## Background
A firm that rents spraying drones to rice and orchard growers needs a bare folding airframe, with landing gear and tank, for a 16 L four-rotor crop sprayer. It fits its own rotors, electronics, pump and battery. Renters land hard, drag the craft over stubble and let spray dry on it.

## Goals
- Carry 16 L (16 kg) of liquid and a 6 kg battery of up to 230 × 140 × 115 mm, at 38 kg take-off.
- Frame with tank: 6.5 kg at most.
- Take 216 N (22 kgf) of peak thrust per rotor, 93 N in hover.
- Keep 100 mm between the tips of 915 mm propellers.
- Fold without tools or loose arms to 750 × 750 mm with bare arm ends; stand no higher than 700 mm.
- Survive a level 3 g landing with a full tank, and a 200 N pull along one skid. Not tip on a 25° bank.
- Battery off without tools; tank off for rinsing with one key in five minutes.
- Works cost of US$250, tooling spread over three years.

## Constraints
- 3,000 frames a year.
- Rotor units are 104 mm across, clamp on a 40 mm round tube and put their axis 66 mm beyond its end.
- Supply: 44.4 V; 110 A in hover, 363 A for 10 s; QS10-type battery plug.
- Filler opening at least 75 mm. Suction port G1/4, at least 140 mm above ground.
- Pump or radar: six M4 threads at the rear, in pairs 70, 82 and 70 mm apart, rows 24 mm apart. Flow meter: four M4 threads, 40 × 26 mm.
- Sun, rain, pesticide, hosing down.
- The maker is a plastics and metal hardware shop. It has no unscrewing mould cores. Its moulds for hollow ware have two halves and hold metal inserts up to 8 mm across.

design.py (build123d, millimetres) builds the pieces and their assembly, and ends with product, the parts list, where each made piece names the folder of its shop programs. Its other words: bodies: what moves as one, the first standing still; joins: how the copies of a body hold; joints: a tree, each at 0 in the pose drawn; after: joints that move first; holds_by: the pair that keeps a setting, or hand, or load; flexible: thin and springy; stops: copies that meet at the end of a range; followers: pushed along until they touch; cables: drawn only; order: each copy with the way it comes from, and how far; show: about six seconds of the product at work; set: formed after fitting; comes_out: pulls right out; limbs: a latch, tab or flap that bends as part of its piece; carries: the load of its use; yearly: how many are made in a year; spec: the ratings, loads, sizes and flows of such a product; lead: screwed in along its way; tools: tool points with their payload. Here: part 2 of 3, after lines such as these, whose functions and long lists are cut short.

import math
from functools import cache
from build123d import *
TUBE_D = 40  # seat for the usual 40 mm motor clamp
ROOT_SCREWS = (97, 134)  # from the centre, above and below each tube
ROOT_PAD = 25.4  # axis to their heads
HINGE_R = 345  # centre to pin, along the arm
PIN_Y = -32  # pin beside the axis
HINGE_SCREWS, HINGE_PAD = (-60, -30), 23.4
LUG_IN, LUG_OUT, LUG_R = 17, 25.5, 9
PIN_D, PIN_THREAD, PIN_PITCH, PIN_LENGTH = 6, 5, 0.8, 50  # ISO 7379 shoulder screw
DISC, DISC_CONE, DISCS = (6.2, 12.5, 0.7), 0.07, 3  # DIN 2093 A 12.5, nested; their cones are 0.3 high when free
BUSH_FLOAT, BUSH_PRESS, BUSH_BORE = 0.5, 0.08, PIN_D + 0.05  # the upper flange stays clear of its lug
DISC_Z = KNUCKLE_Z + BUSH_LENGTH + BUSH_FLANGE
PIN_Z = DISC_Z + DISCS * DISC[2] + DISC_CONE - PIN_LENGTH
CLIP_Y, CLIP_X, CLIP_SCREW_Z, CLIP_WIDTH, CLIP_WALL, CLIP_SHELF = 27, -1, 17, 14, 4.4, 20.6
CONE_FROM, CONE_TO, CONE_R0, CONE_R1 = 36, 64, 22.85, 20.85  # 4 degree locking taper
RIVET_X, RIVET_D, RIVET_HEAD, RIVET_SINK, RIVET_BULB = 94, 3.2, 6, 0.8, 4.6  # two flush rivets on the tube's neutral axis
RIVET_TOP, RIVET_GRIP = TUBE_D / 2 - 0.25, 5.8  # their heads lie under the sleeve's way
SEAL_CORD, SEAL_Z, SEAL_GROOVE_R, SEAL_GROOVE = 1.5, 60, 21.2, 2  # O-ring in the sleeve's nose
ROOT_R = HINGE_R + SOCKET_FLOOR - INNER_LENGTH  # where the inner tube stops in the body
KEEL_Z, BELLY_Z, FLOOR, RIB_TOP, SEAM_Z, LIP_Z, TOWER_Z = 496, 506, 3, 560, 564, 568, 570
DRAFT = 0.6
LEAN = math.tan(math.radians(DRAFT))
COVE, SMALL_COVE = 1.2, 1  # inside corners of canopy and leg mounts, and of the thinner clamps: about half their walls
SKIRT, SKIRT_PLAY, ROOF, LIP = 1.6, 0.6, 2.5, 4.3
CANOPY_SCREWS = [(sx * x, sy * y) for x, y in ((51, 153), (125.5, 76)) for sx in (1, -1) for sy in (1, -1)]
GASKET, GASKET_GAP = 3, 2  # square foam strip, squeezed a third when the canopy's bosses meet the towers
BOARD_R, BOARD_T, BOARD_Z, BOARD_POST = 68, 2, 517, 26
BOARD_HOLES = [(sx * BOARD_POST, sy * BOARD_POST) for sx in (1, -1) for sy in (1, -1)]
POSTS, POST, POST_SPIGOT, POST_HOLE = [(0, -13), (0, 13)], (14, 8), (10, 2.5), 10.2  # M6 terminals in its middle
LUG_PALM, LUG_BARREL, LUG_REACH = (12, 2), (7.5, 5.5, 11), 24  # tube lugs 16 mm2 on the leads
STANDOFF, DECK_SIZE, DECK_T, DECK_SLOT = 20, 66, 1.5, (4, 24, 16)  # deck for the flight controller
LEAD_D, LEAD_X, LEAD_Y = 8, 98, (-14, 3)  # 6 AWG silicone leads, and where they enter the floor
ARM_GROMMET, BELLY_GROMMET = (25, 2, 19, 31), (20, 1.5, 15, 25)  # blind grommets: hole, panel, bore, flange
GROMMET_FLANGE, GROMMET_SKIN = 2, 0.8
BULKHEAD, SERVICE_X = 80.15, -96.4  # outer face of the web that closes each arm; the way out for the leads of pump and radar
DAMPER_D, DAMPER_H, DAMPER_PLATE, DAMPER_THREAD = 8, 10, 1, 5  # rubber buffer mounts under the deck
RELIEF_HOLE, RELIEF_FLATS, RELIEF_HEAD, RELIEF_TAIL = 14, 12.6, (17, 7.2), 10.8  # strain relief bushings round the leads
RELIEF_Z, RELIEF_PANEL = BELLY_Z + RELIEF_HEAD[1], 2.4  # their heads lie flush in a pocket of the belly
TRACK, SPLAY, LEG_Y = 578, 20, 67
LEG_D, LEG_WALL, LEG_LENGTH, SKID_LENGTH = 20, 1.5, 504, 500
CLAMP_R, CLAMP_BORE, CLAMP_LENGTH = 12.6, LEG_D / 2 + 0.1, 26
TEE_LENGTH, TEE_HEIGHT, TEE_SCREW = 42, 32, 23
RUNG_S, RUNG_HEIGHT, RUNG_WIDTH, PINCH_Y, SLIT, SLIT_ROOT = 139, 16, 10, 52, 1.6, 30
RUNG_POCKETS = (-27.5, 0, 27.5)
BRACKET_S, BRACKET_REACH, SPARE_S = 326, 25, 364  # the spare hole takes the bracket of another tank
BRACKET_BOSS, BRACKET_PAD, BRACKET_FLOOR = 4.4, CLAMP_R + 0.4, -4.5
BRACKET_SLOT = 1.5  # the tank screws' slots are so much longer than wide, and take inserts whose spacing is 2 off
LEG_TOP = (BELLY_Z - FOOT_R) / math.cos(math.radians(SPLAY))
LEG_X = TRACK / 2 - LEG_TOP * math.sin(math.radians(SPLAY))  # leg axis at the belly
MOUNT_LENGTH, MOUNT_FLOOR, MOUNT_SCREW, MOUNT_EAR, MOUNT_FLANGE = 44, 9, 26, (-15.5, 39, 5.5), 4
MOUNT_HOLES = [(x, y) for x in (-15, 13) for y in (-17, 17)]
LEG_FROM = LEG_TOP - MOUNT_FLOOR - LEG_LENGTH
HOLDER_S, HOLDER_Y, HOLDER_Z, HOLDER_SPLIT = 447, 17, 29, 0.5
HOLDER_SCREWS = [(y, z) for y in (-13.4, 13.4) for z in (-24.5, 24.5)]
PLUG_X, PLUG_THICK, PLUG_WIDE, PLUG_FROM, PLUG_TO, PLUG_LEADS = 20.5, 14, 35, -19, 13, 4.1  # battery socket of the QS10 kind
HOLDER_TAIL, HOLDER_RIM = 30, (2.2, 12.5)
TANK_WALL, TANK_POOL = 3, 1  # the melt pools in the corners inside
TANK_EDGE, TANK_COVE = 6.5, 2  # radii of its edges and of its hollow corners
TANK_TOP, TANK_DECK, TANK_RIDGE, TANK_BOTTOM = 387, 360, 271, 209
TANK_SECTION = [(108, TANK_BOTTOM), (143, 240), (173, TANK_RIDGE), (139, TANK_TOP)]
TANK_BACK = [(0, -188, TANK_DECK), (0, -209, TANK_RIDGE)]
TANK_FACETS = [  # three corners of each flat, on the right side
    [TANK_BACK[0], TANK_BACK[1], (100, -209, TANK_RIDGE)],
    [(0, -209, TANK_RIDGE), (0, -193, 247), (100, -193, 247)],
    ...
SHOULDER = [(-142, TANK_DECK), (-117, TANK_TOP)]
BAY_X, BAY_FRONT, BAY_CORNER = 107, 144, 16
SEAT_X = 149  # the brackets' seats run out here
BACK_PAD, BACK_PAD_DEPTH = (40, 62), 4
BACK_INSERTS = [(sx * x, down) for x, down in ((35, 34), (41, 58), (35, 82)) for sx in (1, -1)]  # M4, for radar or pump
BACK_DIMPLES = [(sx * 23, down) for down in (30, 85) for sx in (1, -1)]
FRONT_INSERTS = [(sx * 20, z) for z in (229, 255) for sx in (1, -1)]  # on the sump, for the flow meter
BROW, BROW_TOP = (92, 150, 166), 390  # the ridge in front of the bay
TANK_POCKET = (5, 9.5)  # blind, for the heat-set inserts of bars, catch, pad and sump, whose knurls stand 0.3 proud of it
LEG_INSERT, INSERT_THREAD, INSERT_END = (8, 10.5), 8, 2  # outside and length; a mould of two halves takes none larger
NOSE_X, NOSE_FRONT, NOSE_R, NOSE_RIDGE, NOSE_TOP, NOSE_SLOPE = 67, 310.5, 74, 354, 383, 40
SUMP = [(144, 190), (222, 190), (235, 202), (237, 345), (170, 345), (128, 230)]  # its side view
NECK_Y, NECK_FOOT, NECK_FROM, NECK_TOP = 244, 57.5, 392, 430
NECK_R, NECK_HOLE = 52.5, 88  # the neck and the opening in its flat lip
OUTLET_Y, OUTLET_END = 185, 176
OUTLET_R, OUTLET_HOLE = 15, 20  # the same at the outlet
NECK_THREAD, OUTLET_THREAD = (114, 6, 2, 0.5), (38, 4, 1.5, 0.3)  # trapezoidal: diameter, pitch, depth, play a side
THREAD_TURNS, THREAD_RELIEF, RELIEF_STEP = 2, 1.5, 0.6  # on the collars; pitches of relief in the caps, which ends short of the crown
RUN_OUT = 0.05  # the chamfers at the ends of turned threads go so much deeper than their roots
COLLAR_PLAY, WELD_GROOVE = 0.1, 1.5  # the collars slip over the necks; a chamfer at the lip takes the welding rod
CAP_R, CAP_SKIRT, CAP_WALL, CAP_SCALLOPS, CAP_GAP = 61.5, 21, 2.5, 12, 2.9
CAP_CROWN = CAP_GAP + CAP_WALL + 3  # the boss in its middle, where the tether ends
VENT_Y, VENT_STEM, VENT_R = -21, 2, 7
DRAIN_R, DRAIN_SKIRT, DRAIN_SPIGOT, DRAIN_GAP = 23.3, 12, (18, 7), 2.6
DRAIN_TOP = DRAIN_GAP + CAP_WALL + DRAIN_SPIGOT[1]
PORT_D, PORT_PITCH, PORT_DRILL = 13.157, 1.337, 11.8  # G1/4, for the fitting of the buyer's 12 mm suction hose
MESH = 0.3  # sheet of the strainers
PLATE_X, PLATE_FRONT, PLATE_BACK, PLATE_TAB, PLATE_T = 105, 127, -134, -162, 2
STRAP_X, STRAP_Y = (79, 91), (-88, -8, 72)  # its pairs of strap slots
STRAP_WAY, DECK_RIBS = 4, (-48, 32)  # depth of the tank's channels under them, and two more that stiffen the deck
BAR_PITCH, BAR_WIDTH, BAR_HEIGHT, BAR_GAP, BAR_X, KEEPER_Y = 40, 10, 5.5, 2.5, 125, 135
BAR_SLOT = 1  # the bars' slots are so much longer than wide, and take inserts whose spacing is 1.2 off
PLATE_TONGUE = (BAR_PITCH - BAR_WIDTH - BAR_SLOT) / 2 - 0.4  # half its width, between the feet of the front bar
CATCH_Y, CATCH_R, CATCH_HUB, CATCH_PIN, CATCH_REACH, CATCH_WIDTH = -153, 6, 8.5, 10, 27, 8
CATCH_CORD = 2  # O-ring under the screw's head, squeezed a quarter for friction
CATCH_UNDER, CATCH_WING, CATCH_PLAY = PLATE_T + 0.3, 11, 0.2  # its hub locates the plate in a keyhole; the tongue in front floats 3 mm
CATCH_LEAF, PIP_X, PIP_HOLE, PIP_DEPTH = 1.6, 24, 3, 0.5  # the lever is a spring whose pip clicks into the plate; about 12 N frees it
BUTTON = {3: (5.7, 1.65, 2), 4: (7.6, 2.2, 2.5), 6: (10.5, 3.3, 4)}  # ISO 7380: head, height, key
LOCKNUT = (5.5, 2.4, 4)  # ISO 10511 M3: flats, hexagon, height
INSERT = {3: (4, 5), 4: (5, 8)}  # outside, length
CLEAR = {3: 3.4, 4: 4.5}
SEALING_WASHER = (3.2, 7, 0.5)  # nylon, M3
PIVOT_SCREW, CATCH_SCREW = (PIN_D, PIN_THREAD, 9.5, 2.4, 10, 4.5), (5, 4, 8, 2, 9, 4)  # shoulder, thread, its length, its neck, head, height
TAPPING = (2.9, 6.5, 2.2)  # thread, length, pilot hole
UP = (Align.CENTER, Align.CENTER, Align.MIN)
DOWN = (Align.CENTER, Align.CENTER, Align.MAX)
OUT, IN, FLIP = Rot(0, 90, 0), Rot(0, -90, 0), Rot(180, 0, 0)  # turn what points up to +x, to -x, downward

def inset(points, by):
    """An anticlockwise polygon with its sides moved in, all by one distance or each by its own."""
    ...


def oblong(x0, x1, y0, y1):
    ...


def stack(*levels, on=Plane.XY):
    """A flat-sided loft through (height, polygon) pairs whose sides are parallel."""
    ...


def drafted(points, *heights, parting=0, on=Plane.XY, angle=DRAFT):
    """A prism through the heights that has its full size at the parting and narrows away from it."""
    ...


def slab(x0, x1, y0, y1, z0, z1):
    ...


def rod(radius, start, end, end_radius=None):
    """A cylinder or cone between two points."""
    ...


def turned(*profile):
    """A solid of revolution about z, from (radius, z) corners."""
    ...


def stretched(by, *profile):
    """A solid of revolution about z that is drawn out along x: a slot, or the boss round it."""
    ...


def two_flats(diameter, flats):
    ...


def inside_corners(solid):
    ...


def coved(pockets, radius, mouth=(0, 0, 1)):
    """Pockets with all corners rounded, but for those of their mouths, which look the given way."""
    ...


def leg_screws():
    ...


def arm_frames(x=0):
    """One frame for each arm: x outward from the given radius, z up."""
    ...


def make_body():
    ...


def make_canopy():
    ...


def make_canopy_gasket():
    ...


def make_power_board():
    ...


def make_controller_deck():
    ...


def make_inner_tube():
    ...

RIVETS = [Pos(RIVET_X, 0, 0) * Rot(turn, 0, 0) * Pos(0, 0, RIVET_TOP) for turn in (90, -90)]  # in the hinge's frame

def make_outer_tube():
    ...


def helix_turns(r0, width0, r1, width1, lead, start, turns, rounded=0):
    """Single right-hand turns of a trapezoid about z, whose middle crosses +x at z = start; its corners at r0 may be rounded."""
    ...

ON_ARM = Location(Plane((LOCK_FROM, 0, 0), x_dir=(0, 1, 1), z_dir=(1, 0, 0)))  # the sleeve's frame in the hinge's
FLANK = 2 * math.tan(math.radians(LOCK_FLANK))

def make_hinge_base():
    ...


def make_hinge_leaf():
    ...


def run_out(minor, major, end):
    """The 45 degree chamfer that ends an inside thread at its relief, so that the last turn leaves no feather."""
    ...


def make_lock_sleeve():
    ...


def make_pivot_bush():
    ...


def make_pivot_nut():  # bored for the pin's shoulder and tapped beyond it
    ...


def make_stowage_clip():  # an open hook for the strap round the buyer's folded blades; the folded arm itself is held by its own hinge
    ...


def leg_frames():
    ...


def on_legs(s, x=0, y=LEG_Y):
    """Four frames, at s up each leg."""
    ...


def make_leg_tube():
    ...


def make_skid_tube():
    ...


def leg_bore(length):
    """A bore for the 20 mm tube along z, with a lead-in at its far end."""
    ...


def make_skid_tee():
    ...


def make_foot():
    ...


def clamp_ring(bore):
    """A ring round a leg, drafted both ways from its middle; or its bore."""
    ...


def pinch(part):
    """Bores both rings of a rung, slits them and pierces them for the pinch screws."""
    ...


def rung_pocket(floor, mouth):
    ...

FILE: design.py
def make_rung():
    half, side = RUNG_HEIGHT / 2, RUNG_WIDTH / 2
    with BuildPart() as rung:
        add(drafted(oblong(-side, side, -LEG_Y, LEG_Y), -half, 0, half))
        add([Pos(0, y, 0) * clamp_ring(False) for y in (LEG_Y, -LEG_Y)])
        fillet(inside_corners(rung.part), SMALL_COVE)
        with Locations(*[(0, y, 0) for y in RUNG_POCKETS]):
            add(rung_pocket(1.2, half) + rung_pocket(-1.2, -half), mode=Mode.SUBTRACT)
    return pinch(rung.part)


def bracket_slot(radius, start, end):
    """The way of a tank screw along x, or the boss round it."""
    return OUT * Rot(0, 0, 90) * stretched(BRACKET_SLOT, *oblong(0, radius, start, end))


def make_tank_bracket():
    side, low, high = RUNG_WIDTH / 2, -11, 7
    legs, boss = ((0, LEG_Y, 0), (0, -LEG_Y, 0)), bracket_slot(BRACKET_BOSS, -BRACKET_REACH, BRACKET_PAD)
    with BuildPart() as pocket:
        add(drafted(oblong(2.5 - BRACKET_REACH, -5, -9, 9), 1.3, 11, parting=11, angle=1))
        add([clamp_ring(False), boss], mode=Mode.SUBTRACT)
    with BuildPart() as bracket:
        add(drafted(oblong(-side, side, -LEG_Y, LEG_Y), low, 0, high))
        dip = [(-31, 0), (31, 0), (PINCH_Y - 6, high), (6 - PINCH_Y, high)]
        add(stack((-9, dip), (9, dip), on=Plane.YZ), mode=Mode.SUBTRACT)
        block = stack(*[(z, inset(oblong(-BRACKET_REACH, -3, -11.5, 11.5), [abs(z) * LEAN] * 3 + [0])) for z in (-11, 0, 11)])  # the tank lies against it
        add([Pos(at) * clamp_ring(False) for at in legs])
        fillet(inside_corners(bracket.part), SMALL_COVE)
        with Locations(*legs):
            add([block, boss])
            with Locations(Pos(), FLIP):
                add(coved(pocket.part, SMALL_COVE), mode=Mode.SUBTRACT)
            add(bracket_slot(CLEAR[4] / 2, -30, 30), mode=Mode.SUBTRACT)
        with Locations(*[(0, y, 0) for y in RUNG_POCKETS]):
            add(rung_pocket(BRACKET_FLOOR, high) + rung_pocket(-7, low), mode=Mode.SUBTRACT)
    return pinch(bracket.part)


DOWN_LEG = Rot(0, -SPLAY, 0) * Rot(180, 0, 0)  # in a leg mount: z down the leg, x outward


def mount_bore():
    bore = Pos(0, 0, MOUNT_FLOOR) * leg_bore(MOUNT_LENGTH - MOUNT_FLOOR) + rod(8.4, (0, 0, -6), (0, 0, MOUNT_FLOOR), 8.7)
    return DOWN_LEG * (bore + drafted(oblong(-22, 0, -SLIT / 2 - 0.1, SLIT / 2 + 0.1), MOUNT_SCREW + 5, MOUNT_LENGTH, parting=MOUNT_LENGTH))


def mount_seat(sx, reach=20):
    """The cross screw's hole through one wall, with the flat for its head or nut."""
    return DOWN_LEG * (rod(CLEAR[3] / 2, (0, 0, MOUNT_SCREW), (sx * CLAMP_R, 0, MOUNT_SCREW)) + rod(3.5, (sx * CLAMP_R, 0, MOUNT_SCREW), (sx * reach, 0, MOUNT_SCREW)))


def mount_moulding():
    """The leg mount before its flange is drilled."""
    ear_x, ear_s, ear_y = MOUNT_EAR
    (x0, y0), (x1, y1) = MOUNT_HOLES[0], MOUNT_HOLES[-1]
    with BuildPart() as barrel:
        add(rod(CLAMP_R + 0.3, (0, 0, -6), (0, 0, MOUNT_LENGTH)))
        add([stack((0, oblong(-1.7, 1.7, -3, 38)), (sy * (y1 + 3), oblong(-1.3, 1.3, -3, 6.5)), on=Plane.XZ) for sy in (1, -1)])  # gussets
    with BuildPart() as ear:
        for sy in (1, -1):
            add(rod(4.3, (ear_x, 0, ear_s), (ear_x, sy * ear_y, ear_s), 4.1))
            add(stack((0, oblong(ear_x, -8, ear_s - 3.9, ear_s + 3.9)), (sy * (ear_y - 0.6), oblong(ear_x, -8, ear_s - 3.7, ear_s + 3.7)), on=Plane.XZ))
        add(rod(CLEAR[3] / 2, (ear_x, -9, ear_s), (ear_x, 9, ear_s)), mode=Mode.SUBTRACT)
    with BuildPart() as mount:
        add(drafted(oblong(x0 - 5, x1 + 5, -MOUNT_FLANGE - y1 * LEAN, 2), y0 - 5, 0, y1 + 5, on=Plane.XZ))
        add(DOWN_LEG * barrel.part)
        split(bisect_by=Plane.XY, keep=Keep.BOTTOM)
        fillet(inside_corners(mount.part), COVE)
        add(DOWN_LEG * ear.part)
        add([mount_bore(), mount_seat(1), mount_seat(-1)], mode=Mode.SUBTRACT)
    return mount.part


def make_leg_mount():
    with BuildPart() as mount:
        add(mount_moulding())
        add([rod(CLEAR[4] / 2, (x, y, -5), (x, y, 0)) for x, y in MOUNT_HOLES], mode=Mode.SUBTRACT)
    return mount.part


def saddle():
    return drafted(oblong(-HOLDER_Y, HOLDER_Y, -HOLDER_Z, HOLDER_Z), HOLDER_SPLIT, CLAMP_R, on=Plane.YZ)


def saddle_hollows():
    """Three pockets, the leg's seat and the screws' holes, in either half of the socket's clamp."""
    with BuildPart() as pockets:
        for z0, z1 in ((2 - HOLDER_Z, -10), (-8, 8), (10, HOLDER_Z - 2)):
            add(drafted(oblong(2 - HOLDER_Y, HOLDER_Y - 2, z0, z1), 0, LEG_D / 2 + 0.4, on=Plane.YZ, angle=1))
        add([Solid.make_cone(3.3, 3.5, CLAMP_R, Plane((0, y, z), (0, y, z), (1, 0, 0))) for y, z in HOLDER_SCREWS], mode=Mode.SUBTRACT)
    holes = [rod(CLEAR[3] / 2 + 0.15, (0, y, z), (CLAMP_R, y, z), CLEAR[3] / 2) for y, z in HOLDER_SCREWS]
    return [*coved(pockets.part, SMALL_COVE, (-1, 0, 0)), rod(LEG_D / 2, (0, 0, -HOLDER_Z), (0, 0, HOLDER_Z)), *holes]


def make_holder_strap():
    with BuildPart() as strap:
        add(saddle())
        add(saddle_hollows(), mode=Mode.SUBTRACT)
    return strap.part


def plug_outline(grow, y):
    with BuildSketch(Plane.XZ.offset(-y)) as outline:
        with Locations((PLUG_X, 0)):
            RectangleRounded(PLUG_THICK + 2 * grow, PLUG_WIDE + 2 * grow, 3 + grow)
    return outline.sketch.face()


def holder_tail():
    thick, rim = HOLDER_RIM
    half = [(HOLDER_Y - 3, -17.5), (HOLDER_TAIL - thick, -11), (HOLDER_TAIL - thick, -rim), (HOLDER_TAIL, -rim)]
    return half + [(y, -z) for y, z in reversed(half)]


def holder_pocket():
    with BuildPart() as pocket:
        loft([plug_outline(0.35, -HOLDER_Y), plug_outline(0.05, PLUG_TO)])
        room = stack((-PLUG_TO, oblong(PLUG_X - 6, PLUG_X + 6, -15, 15)), (2.2 - HOLDER_TAIL, oblong(PLUG_X - 5.8, PLUG_X + 5.8, -9.2, 9.2)), on=Plane.XZ)
        add(coved(room, SMALL_COVE, (0, -1, 0)))
        with BuildSketch(Plane.XZ.offset(-PLUG_TO)):  # one slot for both leads, which their lugs pass
            with Locations((PLUG_X, 0)):
                SlotCenterToCenter(2 * PLUG_LEADS, LEAD_D + 0.5, rotation=90)
        extrude(amount=PLUG_TO - HOLDER_TAIL)
    return pocket.part


def make_plug_holder():
    top, side = PLUG_X + PLUG_THICK / 2 + 2.2, PLUG_WIDE / 2 + 2.6
    with BuildPart() as holder:
        add([saddle(), drafted(oblong(-HOLDER_Y, HOLDER_Y, -side, side), CLAMP_R, top, on=Plane.YZ)])
        fillet(inside_corners(holder.part), SMALL_COVE)
        add(drafted(holder_tail(), CLAMP_R, top - 1, parting=CLAMP_R, on=Plane.YZ))
        for way in (1, -1):
            add(stack((CLAMP_R, oblong(-1.2, 1.2, *sorted((way * 19, way * (HOLDER_Z - 1))))), (top - 4, oblong(-1, 1, *sorted((way * 19, way * 21)))), on=Plane.YZ))
        add([*saddle_hollows(), holder_pocket()], mode=Mode.SUBTRACT)
        add([drafted(oblong(y - 1.1, y + 1.1, -11, 11), PLUG_X, top, parting=top, on=Plane.YZ) for y in (-2.2, 2.2)], mode=Mode.SUBTRACT)  # windows for the socket's barbs
    return holder.part


def make_battery_socket():
    face = PLUG_X + PLUG_THICK / 2
    with BuildPart() as plug:
        extrude(plug_outline(0, PLUG_FROM), PLUG_TO - PLUG_FROM, dir=(0, 1, 0))
        extrude(plug_outline(-1.3, PLUG_FROM), 14, dir=(0, 1, 0), mode=Mode.SUBTRACT)
        for z in (8.5, -8.5):  # 10 mm contacts
            add(rod(5, (PLUG_X, PLUG_FROM + 2, z), (PLUG_X, PLUG_FROM + 14, z)))
        add(rod(4, (PLUG_X, PLUG_FROM + 2, -8.5), (PLUG_X, PLUG_FROM + 14, -8.5)), mode=Mode.SUBTRACT)
        for y in (-2.2, 2.2):
            add(stack(*[(z, [(face, y - 0.95), (face + 0.8, y - 0.95), (face, y + 0.95)]) for z in (-10.5, 10.5)]))
    return plug.part


# ---- Tank
def facet_plane(corners, depth):
    """The plane of a flat, facing outward, so far inside it."""
    a, b, c = map(Vector, corners)
    normal = (b - a).cross(c - a).normalized()
    normal *= math.copysign(1, normal.dot(a - Vector(0, 0, 300)))
    return Plane(a - normal * depth, z_dir=normal)


BACK = Plane(TANK_BACK[0], x_dir=(1, 0, 0), z_dir=facet_plane(TANK_FACETS[0], 0).z_dir)  # the rear face, y up it from its top edge


def leg_inserts():
    """A frame at the mouth of each of the four large inserts that the tank hangs on, z outward."""
    return [at * OUT for at in on_legs(BRACKET_S, -BRACKET_REACH)]


def front_inserts():
    (y0, z0), (y1, z1) = SUMP[2:4]
    return [Plane((x, y0 + (y1 - y0) * (z - z0) / (z1 - z0), z), x_dir=(1, 0, 0), z_dir=(0, z1 - z0, y0 - y1)).location for x, z in FRONT_INSERTS]


def tank_inserts():
    """The same for the small ones: strap bars, keeper, catch, rear pad, sump."""
    frames = [Pos(sx * BAR_X, sy * BAR_PITCH / 2, TANK_TOP) for sx in (1, -1) for sy in (1, -1)]
    frames += [Pos(sx * BAR_PITCH / 2, KEEPER_Y, TANK_DECK) for sx in (1, -1)] + [Pos(0, CATCH_Y, TANK_DECK)]
    return frames + [BACK.location * Pos(x, -down, -BACK_PAD_DEPTH) for x, down in BACK_INSERTS] + front_inserts()


def grown(shape, by, kind=Kind.ARC):
    return offset(shape, by, kind=kind, mode=Mode.PRIVATE)


def tank_recesses():
    """Shoulder, battery bay with its strap channels, seats for the brackets, rear pad, the belly's channel and two hand holds."""
    (y0, z0), (y1, z1) = SHOULDER
    step = [(-300, z0), (y0, z0), (2 * y1 - y0, 2 * z1 - z0), (-300, 2 * z1 - z0)]
    bay = [(-BAY_X, -250), (BAY_X, -250), (BAY_X, BAY_FRONT - BAY_CORNER), (BAY_X - BAY_CORNER, BAY_FRONT), (BAY_CORNER - BAY_X, BAY_FRONT), (-BAY_X, BAY_FRONT - BAY_CORNER)]
    groove = [(-BRACKET_REACH, -15), (5, -30), (5, 30), (-BRACKET_REACH, 15)]
    inboard = drafted(oblong(-SEAT_X, SEAT_X, -200, 200), 200, 450, parting=320, angle=2)
    pad = [(-BACK_PAD[1], -110), (BACK_PAD[1], -110), (BACK_PAD[0] - 4, 15), (4 - BACK_PAD[0], 15)]
    belly = facet_plane(TANK_FACETS[3], 0)
    channel = drafted(oblong(STRAP_X[0] - 4, STRAP_X[1] + 4, STRAP_Y[0] - 22, STRAP_Y[-1] + 22), TANK_DECK - STRAP_WAY, TANK_DECK + 2, parting=TANK_DECK - STRAP_WAY, angle=-10)
    ribs = [drafted(oblong(25 - STRAP_X[0], STRAP_X[0] - 25, y - 10, y + 10), TANK_DECK - STRAP_WAY, TANK_DECK + 2, parting=TANK_DECK - STRAP_WAY, angle=-10) for y in DECK_RIBS]
    with BuildPart() as hold:
        with BuildSketch(Plane.YZ.offset(121)):
            with Locations((0, 229)):
                RectangleRounded(40, 70, 7)
        extrude(amount=60)
    return [stack((-200, step), (200, step), on=Plane.YZ), drafted(bay, TANK_DECK, TANK_TOP + 5, parting=TANK_DECK, angle=-8),
            channel, channel.mirror(Plane.YZ), *ribs,
            *[(at * stack((230, groove), (400, groove))).cut(inboard) for at in on_legs(0)],
            drafted(pad, -BACK_PAD_DEPTH, 2, parting=-BACK_PAD_DEPTH, on=BACK, angle=-10),
            Plane(belly.origin, x_dir=(1, 0, 0), z_dir=belly.z_dir).location * slab(-72, 72, -115, 60, -9, 12),
            hold.part.solid(), Rot(0, 0, 180) * hold.part.solid()]


def tank_nose():
    """The round-fronted funnel under the filler, and the sump below it; drawn TANK_EDGE small."""
    r, sump = NOSE_R - TANK_EDGE, inset(SUMP, TANK_EDGE)
    knee = Pos(0, NOSE_FRONT - NOSE_R, NOSE_RIDGE + NOSE_R * math.tan(math.radians(NOSE_SLOPE / 2)))
    sides = drafted(oblong(TANK_EDGE - NOSE_X, NOSE_X - TANK_EDGE, 0, 400), 180, NOSE_TOP - TANK_EDGE, parting=NOSE_TOP, angle=1)
    round_front = rod(r, (0, 0, -200), (0, 0, 100)) + slab(-r, r, -200, 0, -200, 100)
    with BuildPart() as nose:
        add(sides & knee * round_front)
        add(sides & knee * Rot(-NOSE_SLOPE, 0, 0) * round_front, mode=Mode.INTERSECT)
        add(slab(-99, 99, BAY_FRONT + 16, 400, 250, 400), mode=Mode.INTERSECT)
        add(sides & stack((-99, sump), (99, sump), on=Plane.YZ))
    return nose.part


@cache
def tank_form():
    """The faceted tank, drawn small with sharp edges and grown to TANK_COVE over its size, which rounds them."""
    section = inset(TANK_SECTION + [(-x, z) for x, z in reversed(TANK_SECTION)], TANK_EDGE)
    with BuildPart() as form:
        add(stack((-230, section), (230, section), on=Plane.XZ))
        for corners in TANK_FACETS:
            for sx in (1, -1) if corners[0][0] else (1,):
                split(bisect_by=facet_plane([(sx * x, y, z) for x, y, z in corners], TANK_EDGE), keep=Keep.BOTTOM)
        for recess in tank_recesses():
            add(grown(recess, TANK_EDGE, Kind.INTERSECTION), mode=Mode.SUBTRACT)
        add(tank_nose())
    return grown(form.part, TANK_EDGE + TANK_COVE)


def insert_seats(wall):
    """The room of every insert, or with a wall the boss that the melt lays over it."""
    seats = []
    for frames, (outside, length) in ((leg_inserts(), LEG_INSERT), (tank_inserts(), TANK_POCKET)):
        r, end = outside / 2 + wall, -length - wall
        with BuildPart() as seat:
            add(rod(r, (0, 0, end), (0, 0, 0.5 - wall)))
            fillet(seat.edges().sort_by(Axis.Z)[0], INSERT_END + wall)
            if wall:
                with Locations((0, 0, 0.5 - wall)):
                    Cone(r, r + TANK_POOL + 0.5, TANK_POOL + 0.5, align=DOWN)
        seats += [at * seat.part for at in frames]
    return seats


def tank_dimples(depth):
    return [BACK.location * Pos(x, -down, 4.7 - BACK_PAD_DEPTH) * Solid.make_sphere(6 + depth) for x, down in BACK_DIMPLES]


def spout(radius, *line, depth):
    """A neck about z on a wall that ends at z = 0: a cove into the given radius, then a line of (radius, z) corners."""
    cove, inner = TANK_COVE + depth, [(r - depth, z) for r, z in line]
    with BuildPart() as neck:
        with BuildSketch(Plane.XZ):
            with BuildLine():
                rim = (radius + TANK_COVE, -depth)
                Polyline((radius - depth, TANK_COVE), *inner, (0, inner[-1][1]), (0, -depth - 1), (rim[0], -depth - 1), rim)
                RadiusArc(rim, (radius - depth, TANK_COVE), cove)
            make_face()
            if depth:
                chamfer(vertices().group_by(Axis.Y)[-1].sort_by(Axis.X)[-1], TANK_POOL)
        revolve(axis=Axis.Z)
    return neck.part


def tank_spouts(depth):
    """Filler neck and outlet, closed as they are moulded."""
    step, top, floor = NECK_FROM - NOSE_TOP - depth, NECK_TOP - NOSE_TOP - depth, SUMP[0][1]
    ease = 0.1 + 0.6 * depth  # the wall rounds the corner at the neck's root
    neck = [(NECK_FOOT, step - 1), (NECK_FOOT - 1, step), (NECK_R + ease, step), (NECK_R, step + ease), (NECK_R - FILLER_COLLAR * LEAN, top)]
    return [Pos(0, NECK_Y, NOSE_TOP) * spout(NECK_FOOT, *neck, depth=depth),
            Pos(0, OUTLET_Y, floor) * FLIP * spout(OUTLET_R, (OUTLET_R - OUTLET_COLLAR * LEAN, floor - OUTLET_END - depth), depth=depth)]


def tank_brow(depth):
    x, y0, y1 = BROW
    foot = TANK_TOP - 1.5
    return drafted(inset(oblong(-x, x, y0, y1), depth / 2), foot - depth, BROW_TOP - depth, parting=foot - depth, angle=45)


def tank_outside():
    with BuildPart() as tank:
        add(grown(tank_form(), -TANK_COVE))
        add([*tank_spouts(0), tank_brow(0)])
        add(insert_seats(0) + tank_dimples(0), mode=Mode.SUBTRACT)
    return tank.part


def tank_inside():
    """The wall follows every hollow of the mould."""
    with BuildPart() as room:
        add(grown(tank_form(), -TANK_COVE - TANK_WALL))
        add([*tank_spouts(TANK_WALL), tank_brow(TANK_WALL)])
        add(insert_seats(TANK_WALL) + tank_dimples(TANK_WALL), mode=Mode.SUBTRACT)
    return room.part


def make_tank():
    with BuildPart() as tank:
        add(tank_outside())
        add(tank_inside(), mode=Mode.SUBTRACT)
        add([FILLER * rod(NECK_HOLE / 2, (0, 0, 1), (0, 0, -TANK_WALL - 1)), OUTLET * rod(OUTLET_HOLE / 2, (0, 0, 1), (0, 0, -TANK_WALL - 1))], mode=Mode.SUBTRACT)
    return tank.part


def cap_radii(form):
    """Crest and root of a cap's thread."""
    diameter, _, depth, play = form
    return diameter / 2 - depth + play, diameter / 2 + play


def cap_groove(form):
    """The width at the root of a cap's thread."""
    return 0.3 * form[1] + 0.3


def thread_top(form, gap):
    """Where a cap's relief ends and the threads begin, below the lip at z = 0."""
    return gap - RELIEF_STEP - THREAD_RELIEF * form[1]


def thread_start(form, gap):
    """Where the middle of a collar's thread first crosses +x."""
    return thread_top(form, gap) - (THREAD_TURNS - 0.3) * form[1]


def neck_thread(form, gap):
    """A collar's thread; it is rooted a little in its wall."""
    diameter, pitch, depth, _ = form
    crest = 0.3 * pitch
    return helix_turns(diameter / 2 - depth - 0.4, crest + FLANK * (depth + 0.4), diameter / 2, crest, pitch, thread_start(form, gap), THREAD_TURNS)


def cap_bore(form, skirt, gap):
    """As moulded, with stock for the lathe."""
    r = cap_radii(form)[0] - 0.1
    return rod(r, (0, 0, -skirt), (0, 0, gap), r - (skirt + gap) * LEAN)


def threaded(moulding, form, skirt, gap):
    (minor, major), (_, pitch, depth, _), top, tip = cap_radii(form), form, thread_top(form, gap), cap_groove(form)
    with BuildPart() as thread:
        add(turned((minor, -skirt), (major + 0.5, -skirt), (major + 0.5, top), *run_out(minor, major, top)))
        for groove in helix_turns(minor - 0.5, tip + FLANK * (depth + 0.5), major, tip, pitch, thread_start(form, gap) - 2 * pitch, 5):
            add(groove, mode=Mode.SUBTRACT)
    with BuildPart() as cap:
        add(moulding)
        add(Pos(0, 0, -skirt) * flat_ring(2 * minor - 2, 2 * major + 0.2, skirt + gap - RELIEF_STEP), mode=Mode.SUBTRACT)
        add(thread.part)
        add(rod(major + RUN_OUT, (0, 0, -skirt), (0, 0, depth + RUN_OUT + 0.2 - skirt), minor - 0.2), mode=Mode.SUBTRACT)  # lead-in
    return cap.part


def cap_grips(depth):
    """The two raised grips on the filler cap's crown."""
    top = CAP_GAP + CAP_WALL
    with BuildPart() as grips:
        add(turned((29 + depth, top - depth - 0.5), (47 - depth, top - depth - 0.5), (43 - depth * 0.7, top + 4.5 - depth), (33 + depth * 0.7, top + 4.5 - depth)))
        add(drafted(oblong(depth - 22, 22 - depth, -60, 60), 0, 12, angle=15), mode=Mode.INTERSECT)
    return grips.part


def filler_cap_moulding():
    top = CAP_GAP + CAP_WALL
    with BuildPart() as cap:
        add(turned((0, -CAP_SKIRT), (CAP_R, -CAP_SKIRT), (CAP_R - 0.4, top - 3.5), (CAP_R - 3.5, top), (0, top)))
        with PolarLocations(0, CAP_SCALLOPS, 15):
            add(rod(20, (CAP_R + 18.8, 0, -CAP_SKIRT - 1), (CAP_R + 18.3, 0, top + 1)), mode=Mode.SUBTRACT)
        add([cap_grips(0), rod(15, (0, 0, top), (0, 0, CAP_CROWN), 14)])
        add([cap_bore(NECK_THREAD, CAP_SKIRT, CAP_GAP), cap_grips(CAP_WALL), rod(12.6, (0, 0, CAP_GAP), (0, 0, CAP_CROWN - CAP_WALL), 12)], mode=Mode.SUBTRACT)
        _, length, pilot = TAPPING
        add(rod(3.2, (0, 0, CAP_CROWN - 1), (0, 0, CAP_CROWN - length - 3), 3))  # blind boss for the tether's screw
        add(rod(pilot / 2, (0, 0, CAP_CROWN), (0, 0, CAP_CROWN - length - 1)), mode=Mode.SUBTRACT)
        with Locations((0, VENT_Y, 0)):  # seat and air holes of the vent valve
            Cylinder(VENT_STEM, 20, mode=Mode.SUBTRACT)
            with PolarLocations(4.7, 6):
                Cylinder(0.75, 20, mode=Mode.SUBTRACT)
    return cap.part


def make_filler_cap():
    return threaded(filler_cap_moulding(), NECK_THREAD, CAP_SKIRT, CAP_GAP)


def make_vent_valve():  # the umbrella lets air in as the tank empties, the slit beak lets it out as the tank warms
    r, tip = VENT_STEM, CAP_WALL + 3
    with BuildPart() as valve:
        add(turned((0, -1.4), (r + 0.5, -1.3), (VENT_R, -0.4), (VENT_R, 0), (r, 0), (r, CAP_WALL), (r + 0.6, CAP_WALL), (r - 0.5, tip), (0, tip)))
        add([turned((0, -2), (1, -2), (1, CAP_WALL), (0.3, tip - 0.8), (0, tip - 0.8)), slab(-1, 1, -0.05, 0.05, CAP_WALL, tip)], mode=Mode.SUBTRACT)
    return valve.part


def flat_ring(inside, outside, thickness):
    with BuildPart() as ring:
        Cylinder(outside / 2, thickness, align=UP)
        Cylinder(inside / 2, thickness, align=UP, mode=Mode.SUBTRACT)
    return ring.part


FILLER_GASKET = (NECK_HOLE - 2, NECK_THREAD[0], 4)  # closed-cell foam, which a hand can screw down
OUTLET_GASKET = (OUTLET_HOLE - 2, OUTLET_THREAD[0] - 1, 3)  # solid rubber, straight on the lip
FILTER_D, FILTER_RIM = OUTLET_GASKET[0] - 0.5, OUTLET_HOLE + 2  # the filter goes through it, and its rim lies flush in the cap


def make_filler_gasket():
    return flat_ring(*FILLER_GASKET)


def make_outlet_gasket():
    return flat_ring(*OUTLET_GASKET)


def basket(rim, mouth, foot, depth):
    # Woven mesh, drawn as sheet
    with BuildPart() as mesh:
        add(turned((0, -depth), (foot / 2, -depth), (mouth / 2, 0), (rim / 2, 0), (rim / 2, MESH), (mouth / 2 - MESH, MESH), (foot / 2 - MESH, MESH - depth), (0, MESH - depth)))
    return mesh.part


def make_filler_strainer():
    return basket(NECK_HOLE + 7, NECK_HOLE - 1, 70, 55)


def make_outlet_filter():
    return basket(FILTER_RIM, FILTER_D, FILTER_D - 2, 40)


COLLAR_DROP, COLLAR_BAND, COLLAR_EYE = 0.3, NECK_FOOT, 63  # the collars end just under the lips that the gaskets seal on
FILLER_COLLAR, OUTLET_COLLAR = NECK_TOP - NECK_FROM, SUMP[0][1] - OUTLET_END - 0.7 * TANK_COVE  # from the lip to their far ends, which stand on the step and on the cove
EYE_Z, EYE_T = 6 - FILLER_COLLAR, 4


def collar_bore(neck, length):
    r = neck + COLLAR_PLAY
    return rod(r, (0, 0, -length), (0, 0, 0), r - length * LEAN)


def weld_groove(neck):
    return rod(neck, (0, 0, -COLLAR_DROP - WELD_GROOVE), (0, 0, -COLLAR_DROP), neck + WELD_GROOVE)


def make_filler_collar():
    root, shoulder = NECK_THREAD[0] / 2 - NECK_THREAD[2], -CAP_SKIRT - 1.5
    with BuildPart() as collar:
        add(turned((0, -FILLER_COLLAR), (COLLAR_BAND, -FILLER_COLLAR), (COLLAR_BAND, shoulder - 0.3), (root, shoulder), (root, -COLLAR_DROP), (0, -COLLAR_DROP)))
        for turn in neck_thread(NECK_THREAD, CAP_GAP):
            add(turn)
        add(drafted(oblong(root, COLLAR_EYE + 3.5, EYE_Z, EYE_Z + EYE_T), -4, 0, 4, on=Plane.YZ))  # eye for the tether
        with BuildSketch(Plane.YZ):  # windows
            with Locations((6, 5.5 - FILLER_COLLAR)):
                SlotOverall(29, 3.5)
        extrude(amount=70, both=True, taper=-DRAFT, mode=Mode.SUBTRACT)
        add([collar_bore(NECK_R, FILLER_COLLAR), weld_groove(NECK_R), rod(1.3, (0, COLLAR_EYE, EYE_Z), (0, COLLAR_EYE, EYE_Z + EYE_T))], mode=Mode.SUBTRACT)
    return collar.part


def make_outlet_collar():
    with BuildPart() as collar:
        add(rod(OUTLET_THREAD[0] / 2 - OUTLET_THREAD[2], (0, 0, -OUTLET_COLLAR), (0, 0, -COLLAR_DROP)))
        for turn in neck_thread(OUTLET_THREAD, DRAIN_GAP):
            add(turn)
        add([collar_bore(OUTLET_R, OUTLET_COLLAR), weld_groove(OUTLET_R)], mode=Mode.SUBTRACT)
    return collar.part


def outlet_cap_moulding():
    """The outlet cap before its thread is turned and its port tapped."""
    top, spigot = DRAIN_GAP + CAP_WALL, DRAIN_SPIGOT[0] / 2
    with BuildPart() as cap:
        add(turned((0, -DRAIN_SKIRT), (DRAIN_R, -DRAIN_SKIRT), (DRAIN_R - 0.3, top - 2), (DRAIN_R - 2.3, top), (spigot + 0.2, top), (spigot, DRAIN_TOP), (0, DRAIN_TOP)))
        with PolarLocations(0, CAP_SCALLOPS, 15):
            add(rod(4, (DRAIN_R + 3.2, 0, -DRAIN_SKIRT - 1), (DRAIN_R + 2.8, 0, top + 1)), mode=Mode.SUBTRACT)
        add([cap_bore(OUTLET_THREAD, DRAIN_SKIRT, DRAIN_GAP), rod(PORT_DRILL / 2 - 0.3, (0, 0, 0), (0, 0, DRAIN_TOP), PORT_DRILL / 2 - 0.15)], mode=Mode.SUBTRACT)
        add(rod(FILTER_RIM / 2 + 0.25, (0, 0, 0), (0, 0, DRAIN_GAP + MESH)), mode=Mode.SUBTRACT)  # seat for the filter's rim
    return cap.part


def make_outlet_cap():
    with BuildPart() as cap:
        add(threaded(outlet_cap_moulding(), OUTLET_THREAD, DRAIN_SKIRT, DRAIN_GAP))
        Cylinder(PORT_D / 2, DRAIN_TOP, align=UP, mode=Mode.SUBTRACT)
    return cap.part


def plate_outline():
    right = [(32, PLATE_TAB), (48, PLATE_BACK), (PLATE_X - 6, PLATE_BACK), (PLATE_X, PLATE_BACK + 6), (PLATE_X, PLATE_FRONT - 12), (PLATE_X - 12, PLATE_FRONT), (PLATE_TONGUE, PLATE_FRONT), (PLATE_TONGUE, KEEPER_Y + 5)]
    return right + [(-x, y) for x, y in reversed(right)]


def plate_slots():
    """Both end centres and the width of each slot: nine vents a side, and three pairs for the battery straps."""
    vents = [((sx * 22, y), (sx * 54, y + 27), 5) for sx in (1, -1) for y in range(-84, 77, 20)]
    return vents + [((sx * x, y - 18), (sx * x, y + 18), 4) for sx in (1, -1) for x in STRAP_X for y in STRAP_Y]

def make_battery_plate():
    with BuildPart() as plate:
        with BuildSketch() as outline:
            Polygon(*plate_outline(), align=None)
            fillet(outline.vertices(), 3)
            for a, b, width in plate_slots():
                SlotCenterPoint((Vector(a) + Vector(b)) / 2, b, width, mode=Mode.SUBTRACT)
            with Locations((0, CATCH_Y)):  # keyhole that passes over the opened catch, and the hole for its pip
                Circle(CATCH_R + CATCH_PLAY, mode=Mode.SUBTRACT)
                RectangleRounded(CATCH_WIDTH + 0.8, 2 * CATCH_WING + 1.6, 1, mode=Mode.SUBTRACT)
            with Locations((PIP_X, CATCH_Y)):
                Circle(PIP_HOLE / 2, mode=Mode.SUBTRACT)
        extrude(amount=PLATE_T)
    return plate.part


def make_strap_bar():
    with BuildPart() as bar:
        add(drafted(oblong(-BAR_PITCH / 2, BAR_PITCH / 2, -3.5, 3.5), BAR_GAP, BAR_HEIGHT + 0.5, parting=BAR_GAP, angle=3))
        with Locations((BAR_PITCH / 2, 0, 0), (-BAR_PITCH / 2, 0, 0)):
            r, hole = BAR_WIDTH / 2, CLEAR[4] / 2
            add(stretched(BAR_SLOT, (0, 0), (r - 0.1, 0), (r, BAR_GAP), (r - 0.2, BAR_HEIGHT + 1), (0, BAR_HEIGHT + 1)))
            add(stretched(BAR_SLOT, (0, 0), (hole + 0.05, 0), (hole, BAR_GAP), (hole + 0.03, 4), (3.9, 4), (4, 7), (0, 7)), mode=Mode.SUBTRACT)
    return bar.part


def make_plate_catch():
    side, slope = CATCH_WIDTH / 2, math.tan(math.radians(60))
    with BuildPart() as catch:
        add(turned((0, 0), (CATCH_R - 0.05, 0), (CATCH_R, CATCH_UNDER), (CATCH_R - 0.1, CATCH_HUB), (0, CATCH_HUB)))
        add(drafted(oblong(-CATCH_WING, CATCH_WING, -side, side), CATCH_UNDER, CATCH_UNDER + 4, parting=CATCH_UNDER, angle=2))  # two wings hold the plate down
        add(drafted(oblong(0, CATCH_REACH, -side, side), CATCH_UNDER, CATCH_UNDER + CATCH_LEAF, parting=CATCH_UNDER, angle=2))
        add(drafted(oblong(CATCH_REACH - 9, CATCH_REACH - 0.5, -1.5, 1.5), CATCH_UNDER + 1, 13, parting=CATCH_UNDER + 1, angle=2))  # finger grip
        add(rod(PIP_HOLE / 2 + (CATCH_UNDER - PLATE_T) * slope, (PIP_X, 0, CATCH_UNDER), (PIP_X, 0, PLATE_T - PIP_DEPTH), PIP_HOLE / 2 - PIP_DEPTH * slope))
        Cylinder(CATCH_SCREW[0] / 2 + 0.08, 20, mode=Mode.SUBTRACT)
    return catch.part


# ---- Standard parts
@cache
def button_screw(size, length):
    head, high, key = BUTTON[size]
    with BuildPart() as screw:
        with BuildSketch(Plane.XZ):
            with BuildLine():
                Polyline((0.2 * head, high), (0, high), (0, -length), (0.38 * size, -length), (size / 2, 0.12 * size - length), (size / 2, 0), (head / 2, 0), (head / 2, 0.15 * high))
                RadiusArc((head / 2, 0.15 * high), (0.2 * head, high), -0.6 * head)
            make_face()
        revolve(axis=Axis.Z)
        with BuildSketch(Plane.XY.offset(high)):
            RegularPolygon(key / 2, 6, major_radius=False)
        extrude(amount=-0.65 * high, mode=Mode.SUBTRACT)
    return screw.part


def make_locknut():
    flats, hexagon, high = LOCKNUT
    with BuildPart() as nut:
        with BuildSketch():
            RegularPolygon(flats / 2, 6, major_radius=False)
        extrude(amount=hexagon)
        add(rod(2.6, (0, 0, hexagon), (0, 0, high), 2.2))
        Cylinder(1.5, high, align=UP, mode=Mode.SUBTRACT)
    return nut.part


def make_insert(size):
    outside, length = INSERT[size]
    with BuildPart() as insert:
        Cylinder(outside / 2, length, align=DOWN)
        Cylinder(size / 2, length, align=DOWN, mode=Mode.SUBTRACT)
    return insert.part


def tapping_screw():
    size, length, _ = TAPPING
    with BuildPart() as screw:
        add(turned((0, -length), (0.3, -length), (size / 2, 0.8 * size - length), (size / 2, 0), (2.75, 0), (2.75, 1.4), (1.8, 2.4), (0, 2.4)))
        with BuildSketch(Plane.XY.offset(2.4)):
            Rectangle(3, 0.6)
            Rectangle(0.6, 3)
        extrude(amount=-1.2, mode=Mode.SUBTRACT)
    return screw.part


def make_strain_relief():
    """Its head stands on z = 0; it snaps behind the panel below."""
    (head, high), r, behind = RELIEF_HEAD, RELIEF_HOLE / 2, -RELIEF_PANEL - 0.1
    with BuildPart() as bushing:
        add(turned((0, 0), (r - 0.1, 0), (r - 0.1, behind), (r + 0.5, behind), (r - 0.9, -RELIEF_TAIL), (0, -RELIEF_TAIL)))
        Box(2 * head, RELIEF_FLATS - 0.2, 2 * RELIEF_TAIL, mode=Mode.INTERSECT)
        extrude(two_flats(head, RELIEF_FLATS + 2.4), high)
        fillet(bushing.faces().sort_by(Axis.Z)[-1].edges(), 0.8)
        Cylinder(LEAD_D / 2, 2 * RELIEF_TAIL, mode=Mode.SUBTRACT)  # the ridges that grip the lead are left out
        Box(2 * head, 0.3, RELIEF_TAIL, align=DOWN, mode=Mode.SUBTRACT)
        Box(head, 0.3, high, align=(Align.MAX, Align.CENTER, Align.MIN), mode=Mode.SUBTRACT)
    return bushing.part


def make_damper_foot():
    with BuildPart() as foot:
        Cylinder(DAMPER_D / 2 - 0.3, DAMPER_PLATE, align=UP)
        Cylinder(1.5, DAMPER_THREAD, align=DOWN)
    return foot.part


def make_damper_head():
    with BuildPart() as head:
        with Locations((0, 0, DAMPER_H)):
            Cylinder(DAMPER_D / 2 - 0.3, DAMPER_PLATE, align=DOWN)
            Cylinder(2.3, DAMPER_THREAD + 1, align=DOWN)
            Cylinder(1.5, DAMPER_THREAD, align=DOWN, mode=Mode.SUBTRACT)
    return head.part


def make_damper_rubber():
    with BuildPart() as rubber:
        add(rod(DAMPER_D / 2, (0, 0, DAMPER_PLATE), (0, 0, DAMPER_H - DAMPER_PLATE)))
        add(rod(2.3, (0, 0, DAMPER_H), (0, 0, DAMPER_H - DAMPER_THREAD - 1)), mode=Mode.SUBTRACT)
    return rubber.part


def make_standoff():
    with BuildPart() as standoff:
        with BuildSketch():
            RegularPolygon(2.75, 6, major_radius=False, rotation=30)
        extrude(amount=STANDOFF)
        Cylinder(1.5, 6, align=DOWN)
        with Locations((0, 0, STANDOFF)):
            Cylinder(1.5, 6, align=DOWN, mode=Mode.SUBTRACT)
    return standoff.part


def shoulder_screw(sizes, length):
    """The shoulder from z = 0 up, the thread below."""
    shoulder, size, long, neck, head, high = sizes
    with BuildPart() as screw:
        add(turned((0, -long), (0.4 * size, -long), (size / 2, 0.1 * size - long), (size / 2, -neck), (0.38 * size, -neck), (0.38 * size, 0), (shoulder / 2 - 0.2, 0), (shoulder / 2, 0.2),
                   (shoulder / 2, length), (head / 2, length), (head / 2, length + high - 0.5), (head / 2 - 0.5, length + high), (0, length + high)))
        with BuildSketch(Plane.XY.offset(length + high)):
            RegularPolygon(shoulder / 4, 6, major_radius=False)
        extrude(amount=-high / 2, mode=Mode.SUBTRACT)
    return screw.part


def make_disc_spring():
    """As fitted."""
    inside, outside, thick = DISC
    with BuildPart() as disc:
        add(turned((outside / 2, 0), (outside / 2, thick), (inside / 2, thick + DISC_CONE), (inside / 2, DISC_CONE)))
    return disc.part


def make_tube_rivet():
    """As set, its head's face at z = 0. The mandrel's end is drawn as one with it."""
    r, back = RIVET_D / 2, -RIVET_GRIP - 0.1
    with BuildPart() as rivet:
        add(turned((0, -1), (0.9, -1), (0.9, 0), (RIVET_HEAD / 2, 0), (r, -RIVET_SINK), (r, back), (RIVET_BULB / 2, back), (RIVET_BULB / 2, back - 1.4), (r, back - RIVET_D), (0, back - RIVET_D)))
    return rivet.part


def blind_grommet(hole, panel, bore, flange):
    """The panel lies below z = 0; the buyer pierces the skin for the leads."""
    with BuildPart() as grommet:
        with Locations((0, 0, GROMMET_FLANGE / 2), (0, 0, -panel - GROMMET_FLANGE / 2)):
            Cylinder(flange / 2, GROMMET_FLANGE)
        fillet(grommet.edges().filter_by(GeomType.CIRCLE), 0.4 * GROMMET_FLANGE)
        Cylinder(hole / 2, panel, align=DOWN)
        add(rod(bore / 2, (0, 0, GROMMET_FLANGE - GROMMET_SKIN), (0, 0, -panel - GROMMET_FLANGE)), mode=Mode.SUBTRACT)
    return grommet.part


def make_leg_insert():
    # Its knurl and the two anchor grooves that the melt fills are drawn smooth
    outside, length = LEG_INSERT
    with BuildPart() as insert:
        Cylinder(outside / 2, length, align=DOWN)
        fillet(insert.edges().sort_by(Axis.Z)[0], INSERT_END)
        Cylinder(2, INSERT_THREAD + 0.7, align=DOWN, mode=Mode.SUBTRACT)
    return insert.part


def make_lead_post():
    with BuildPart() as post:
        Cylinder(POST[0] / 2, POST[1], align=UP)
        Cylinder(POST_SPIGOT[0] / 2, POST_SPIGOT[1], align=DOWN)
        Cylinder(3, 2 * POST[1], mode=Mode.SUBTRACT)
    return post.part


def make_lead_lug():
    """Its palm lies on z = 0, and the lead leaves along +x."""
    (wide, thick), (tube, bore, barrel) = LUG_PALM, LUG_BARREL
    with BuildPart() as lug:
        with BuildSketch():
            Circle(wide / 2)
            Rectangle(wide / 2, wide, align=(Align.MIN, Align.CENTER))
            Circle(3.2, mode=Mode.SUBTRACT)
        extrude(amount=thick)
        add(stack((wide / 2, oblong(-wide / 2, wide / 2, 0, thick)), (LUG_REACH - barrel, oblong(-tube / 2 - 0.1, tube / 2 + 0.1, 0, tube + 0.1)), on=Plane.YZ))
        add(rod(tube / 2, (LUG_REACH - barrel, 0, tube / 2 + 0.05), (LUG_REACH, 0, tube / 2 + 0.05)))
        add(rod(bore / 2, (LUG_REACH - barrel, 0, tube / 2 + 0.05), (LUG_REACH, 0, tube / 2 + 0.05)), mode=Mode.SUBTRACT)
    return lug.part


def o_ring(bore, cord):
    with BuildPart() as ring:
        Torus((bore + cord) / 2, cord / 2)
    return ring.part


# ---- Places
HINGES = arm_frames(HINGE_R)
SLEEVES = [at * ON_ARM for at in HINGES]
MOUNTS = [Rot(0, 0, turn) * Pos(LEG_X, sy * LEG_Y, BELLY_Z) for turn in (0, 180) for sy in (1, -1)]
HOLDER = on_legs(HOLDER_S)[1]  # the rear right leg
FILLER, OUTLET = Pos(0, NECK_Y, NECK_TOP), Pos(0, OUTLET_Y, OUTLET_END) * FLIP
BARS = [Pos(sx * BAR_X, 0, TANK_TOP) * Rot(0, 0, 90) for sx in (1, -1)] + [Pos(0, KEEPER_Y, TANK_DECK)]
CATCH = Pos(0, CATCH_Y, TANK_DECK)
DECK_Z = BOARD_Z + BOARD_T + STANDOFF + DAMPER_H
DAMPERS = [Pos(x, y, DECK_Z - DAMPER_H) for x, y in BOARD_HOLES]
HINGE_SEATS = [Pos(x, 0, 0) * Rot(turn, 0, 0) * Pos(0, 0, HINGE_PAD) for turn in (0, 90, 180, 270) for x in HINGE_SCREWS]
CLIP_SEATS = [Pos(CLIP_X, CLIP_Y, z) * Rot(-90, 0, 0) for z in (CLIP_SCREW_Z, -CLIP_SCREW_Z)]
EAR = DOWN_LEG * Pos(MOUNT_EAR[0], 0, MOUNT_EAR[1])
PINCHES = on_legs(RUNG_S, y=PINCH_Y) + on_legs(BRACKET_S, y=PINCH_Y)
TEE_SEATS, LEG_SEATS = on_legs(0) + on_legs(TEE_SCREW), on_legs(LEG_TOP - MOUNT_SCREW)
POST_TOP = BOARD_Z + BOARD_T + POST[1]

if __name__ == "__main__":
    inner_tube, outer_tube, base, leaf, sleeve, seal = make_inner_tube(), make_outer_tube(), make_hinge_base(), make_hinge_leaf(), make_lock_sleeve(), o_ring(TUBE_D, SEAL_CORD)
    pivot_bush, pivot_nut, clip, disc, rivet = make_pivot_bush(), make_pivot_nut(), make_stowage_clip(), make_disc_spring(), make_tube_rivet()
    leg, skid, tee, foot, rung, bracket, mount = make_leg_tube(), make_skid_tube(), make_skid_tee(), make_foot(), make_rung(), make_tank_bracket(), make_leg_mount()
    bar, nut, insert3, insert4, standoff = make_strap_bar(), make_locknut(), make_insert(3), make_insert(4), make_standoff()
    relief, pin, sealing_washer = make_strain_relief(), shoulder_screw(PIVOT_SCREW, PIN_LENGTH), flat_ring(*SEALING_WASHER)
    post, lug, arm_grommet, leg_insert = make_lead_post(), make_lead_lug(), blind_grommet(*ARM_GROMMET), make_leg_insert()
    damper_foot, damper_rubber, damper_head = make_damper_foot(), make_damper_rubber(), make_damper_head()
    assembly = Compound(children=[
        Pos() * make_body(),  # Body-1
        Pos() * make_canopy(),  # Canopy-1
        Pos(0, 0, LIP_Z + GASKET_GAP - GASKET) * make_canopy_gasket(),  # Canopy gasket-1
        *[Pos(x, y, TOWER_Z) * insert3 for x, y in CANOPY_SCREWS],  # Canopy insert
        *[Pos(x, y, TOWER_Z + ROOF) * sealing_washer for x, y in CANOPY_SCREWS],  # Sealing washer
        *[Pos(x, y, TOWER_Z + ROOF + SEALING_WASHER[2]) * button_screw(3, 8) for x, y in CANOPY_SCREWS],  # Canopy screw
        Pos(0, 0, BOARD_Z) * make_power_board(),  # Power board-1
        *[Pos(x, y, BOARD_Z + BOARD_T) * post for x, y in POSTS],  # Lead post
        *[Pos(x, y, POST_TOP) * lug for x, y in POSTS],  # Lead lug
        *[Pos(x, y, POST_TOP + LUG_PALM[1]) * button_screw(6, 12) for x, y in POSTS],  # Lug screw
        *[Pos(x, y, BOARD_Z) * insert3 for x, y in BOARD_HOLES],  # Board insert
        *[Pos(x, y, BOARD_Z + BOARD_T) * standoff for x, y in BOARD_HOLES],  # Standoff
        Pos(0, 0, DECK_Z) * make_controller_deck(),  # Controller deck-1
        *[at * damper_foot for at in DAMPERS],  # Damper foot
        *[at * damper_rubber for at in DAMPERS],  # Damper rubber
        *[at * damper_head for at in DAMPERS],  # Damper head
        *[Pos(x, y, DECK_Z + DECK_T) * button_screw(3, 6) for x, y in BOARD_HOLES],  # Deck screw
        *[Pos(LEAD_X, y, RELIEF_Z) * FLIP * relief for y in LEAD_Y],  # Strain relief
        *[at * OUT * arm_grommet for at in arm_frames(BULKHEAD)],  # Arm grommet
        Pos(SERVICE_X, 0, BELLY_Z + FLOOR - BELLY_GROMMET[1]) * FLIP * blind_grommet(*BELLY_GROMMET),  # Belly grommet-1
        *[at * inner_tube for at in arm_frames(ROOT_R)],  # Inner tube
        *[at * turn * Pos(x, 0, ROOT_PAD) * button_screw(4, 10) for turn in (Pos(), FLIP) for at in arm_frames() for x in ROOT_SCREWS],  # Root screw
        *[at * base for at in HINGES],  # Hinge base
        *[at * seat * button_screw(3, 8) for at in HINGES for seat in HINGE_SEATS],  # Hinge screw
        *[at * seat * insert3 for at in HINGES for seat in CLIP_SEATS],  # Clip insert
        *[at * Pos(CLIP_X, CLIP_Y, 0) * clip for at in HINGES],  # Stowage clip
        *[at * seat * Pos(0, 0, CLIP_WALL) * button_screw(3, 10) for at in HINGES for seat in CLIP_SEATS],  # Clip screw
        *[at * Pos(0, PIN_Y, LUG_OUT + BUSH_FLOAT) * pivot_bush for at in HINGES],  # Pivot bush
        *[at * Pos(0, PIN_Y, -LUG_OUT) * FLIP * pivot_nut for at in HINGES],  # Pivot nut
        *[at * Pos(0, PIN_Y, DISC_Z + k * DISC[2]) * disc for at in HINGES for k in range(DISCS)],  # Disc spring
        *[at * Pos(0, PIN_Y, PIN_Z) * pin for at in HINGES],  # Pivot pin
        *[at * leaf for at in HINGES],  # Hinge leaf
        *[at * Pos(CONE_TO, 0, 0) * outer_tube for at in HINGES],  # Outer tube
        *[at * seat * rivet for at in HINGES for seat in RIVETS],  # Tube rivet
        *[at * sleeve for at in SLEEVES],  # Lock sleeve
        *[at * Pos(0, 0, SEAL_Z) * seal for at in SLEEVES],  # Sleeve seal
        *[Pos(x, y, BELLY_Z) * FLIP * insert4 for x, y in leg_screws()],  # Mount insert
        *[at * mount for at in MOUNTS],  # Leg mount
        *[Pos(x, y, BELLY_Z - MOUNT_FLANGE) * FLIP * button_screw(4, 12) for x, y in leg_screws()],  # Mount screw
        *[at * leg for at in on_legs(LEG_FROM)],  # Leg tube
        *[at * OUT * Pos(0, 0, CLAMP_R) * button_screw(3, 30) for at in LEG_SEATS],  # Leg screw
        *[at * IN * Pos(0, 0, CLAMP_R) * nut for at in LEG_SEATS],  # Leg nut
        *[at * EAR * Rot(-90, 0, 0) * Pos(0, 0, MOUNT_EAR[2]) * button_screw(3, 16) for at in MOUNTS],  # Ear screw
        *[at * EAR * Rot(90, 0, 0) * Pos(0, 0, MOUNT_EAR[2]) * nut for at in MOUNTS],  # Ear nut
        *[at * Pos(0, 0, BRACKET_S) * bracket for at in leg_frames()],  # Tank bracket
        *[at * Pos(0, 0, RUNG_S) * rung for at in leg_frames()],  # Rung
        *[at * OUT * Pos(0, 0, RUNG_WIDTH / 2) * button_screw(3, 16) for at in PINCHES],  # Pinch screw
        *[at * IN * Pos(0, 0, RUNG_WIDTH / 2) * nut for at in PINCHES],  # Pinch nut
        *[at * tee for at in on_legs(0)],  # Skid tee
        *[at * OUT * Pos(0, 0, CLAMP_R) * button_screw(3, 30) for at in TEE_SEATS],  # Tee screw
        *[at * IN * Pos(0, 0, CLAMP_R) * nut for at in TEE_SEATS],  # Tee nut
        *[at * skid for at in leg_frames()],  # Skid tube
        *[at * Rot(turn, 0, 0) * Pos(0, 0, SKID_LENGTH / 2) * foot for at in leg_frames() for turn in (-90, 90)],  # Foot
        HOLDER * make_plug_holder(),  # Plug holder-1
        HOLDER * Rot(0, 0, 180) * make_holder_strap(),  # Holder strap-1
        HOLDER * make_battery_socket(),  # Battery socket-1
        *[HOLDER * Pos(CLAMP_R, y, z) * OUT * button_screw(3, 30) for y, z in HOLDER_SCREWS],  # Holder screw
        *[HOLDER * Pos(-CLAMP_R, y, z) * IN * nut for y, z in HOLDER_SCREWS],  # Holder nut
        Pos() * make_tank(),  # Tank-1
        *[at * insert4 for at in tank_inserts()],  # Tank insert
        *[at * leg_insert for at in leg_inserts()],  # Leg insert
        *[at * button_screw(4, 6) for at in front_inserts()],  # Sump screw
        *[at * OUT * button_screw(4, 45) for at in on_legs(BRACKET_S, BRACKET_PAD)],  # Tank screw
        Pos(0, 0, TANK_DECK) * make_battery_plate(),  # Battery plate-1
        *[at * bar for at in BARS],  # Strap bar
        *[at * Pos(x, 0, 4) * button_screw(4, 10) for at in BARS for x in (BAR_PITCH / 2, -BAR_PITCH / 2)],  # Bar screw
        CATCH * make_plate_catch(),  # Plate catch-1
        CATCH * Pos(0, 0, (CATCH_HUB + CATCH_PIN) / 2) * o_ring(CATCH_SCREW[0], CATCH_CORD),  # Catch ring-1
        CATCH * shoulder_screw(CATCH_SCREW, CATCH_PIN),  # Catch screw-1
        FILLER * make_filler_collar(),  # Filler collar-1
        OUTLET * make_outlet_collar(),  # Outlet collar-1
        FILLER * Pos(0, 0, 0.1) * make_filler_strainer(),  # Filler strainer-1
        FILLER * make_filler_cap(),  # Filler cap-1
        FILLER * Pos(0, 0, CAP_GAP - FILLER_GASKET[2]) * make_filler_gasket(),  # Filler gasket-1
        FILLER * Pos(0, 0, CAP_CROWN) * tapping_screw(),  # Tether screw-1
        FILLER * Pos(0, VENT_Y, CAP_GAP) * make_vent_valve(),  # Vent valve-1
        OUTLET * Pos(0, 0, DRAIN_GAP) * make_outlet_filter(),  # Outlet filter-1
        OUTLET * make_outlet_cap(),  # Outlet cap-1
        OUTLET * Pos(0, 0, DRAIN_GAP - OUTLET_GASKET[2]) * make_outlet_gasket(),  # Outlet gasket-1
    ])


def named(piece, *numbers):
    return [f"{piece}-{k}" for k in numbers]


def first(piece, count):
    return named(piece, *range(1, count + 1))


def point(frame, x=0, y=0, z=0):
    return [round(v, 3) for v in (frame * Pos(x, y, z)).position]


def way(frame, x=0, y=0, z=0):
    return [round(v, 5) for v in (frame * Pos(x, y, z)).position - frame.position]


def put(copies, side=(0, 0, 1), travel=30):
    return {"put": [copies] if isinstance(copies, str) else copies, "from": list(side), "travel": travel}


def made(name, material, finish, **more):
    return {name: {"folder": name.lower().replace(" ", "_"), "material": material, "finish": finish, **more}}


def thread(male, d, pitch, start, end):
    return {"male": male, "d": d, "pitch": pitch, "from": list(start), "to": list(end)}
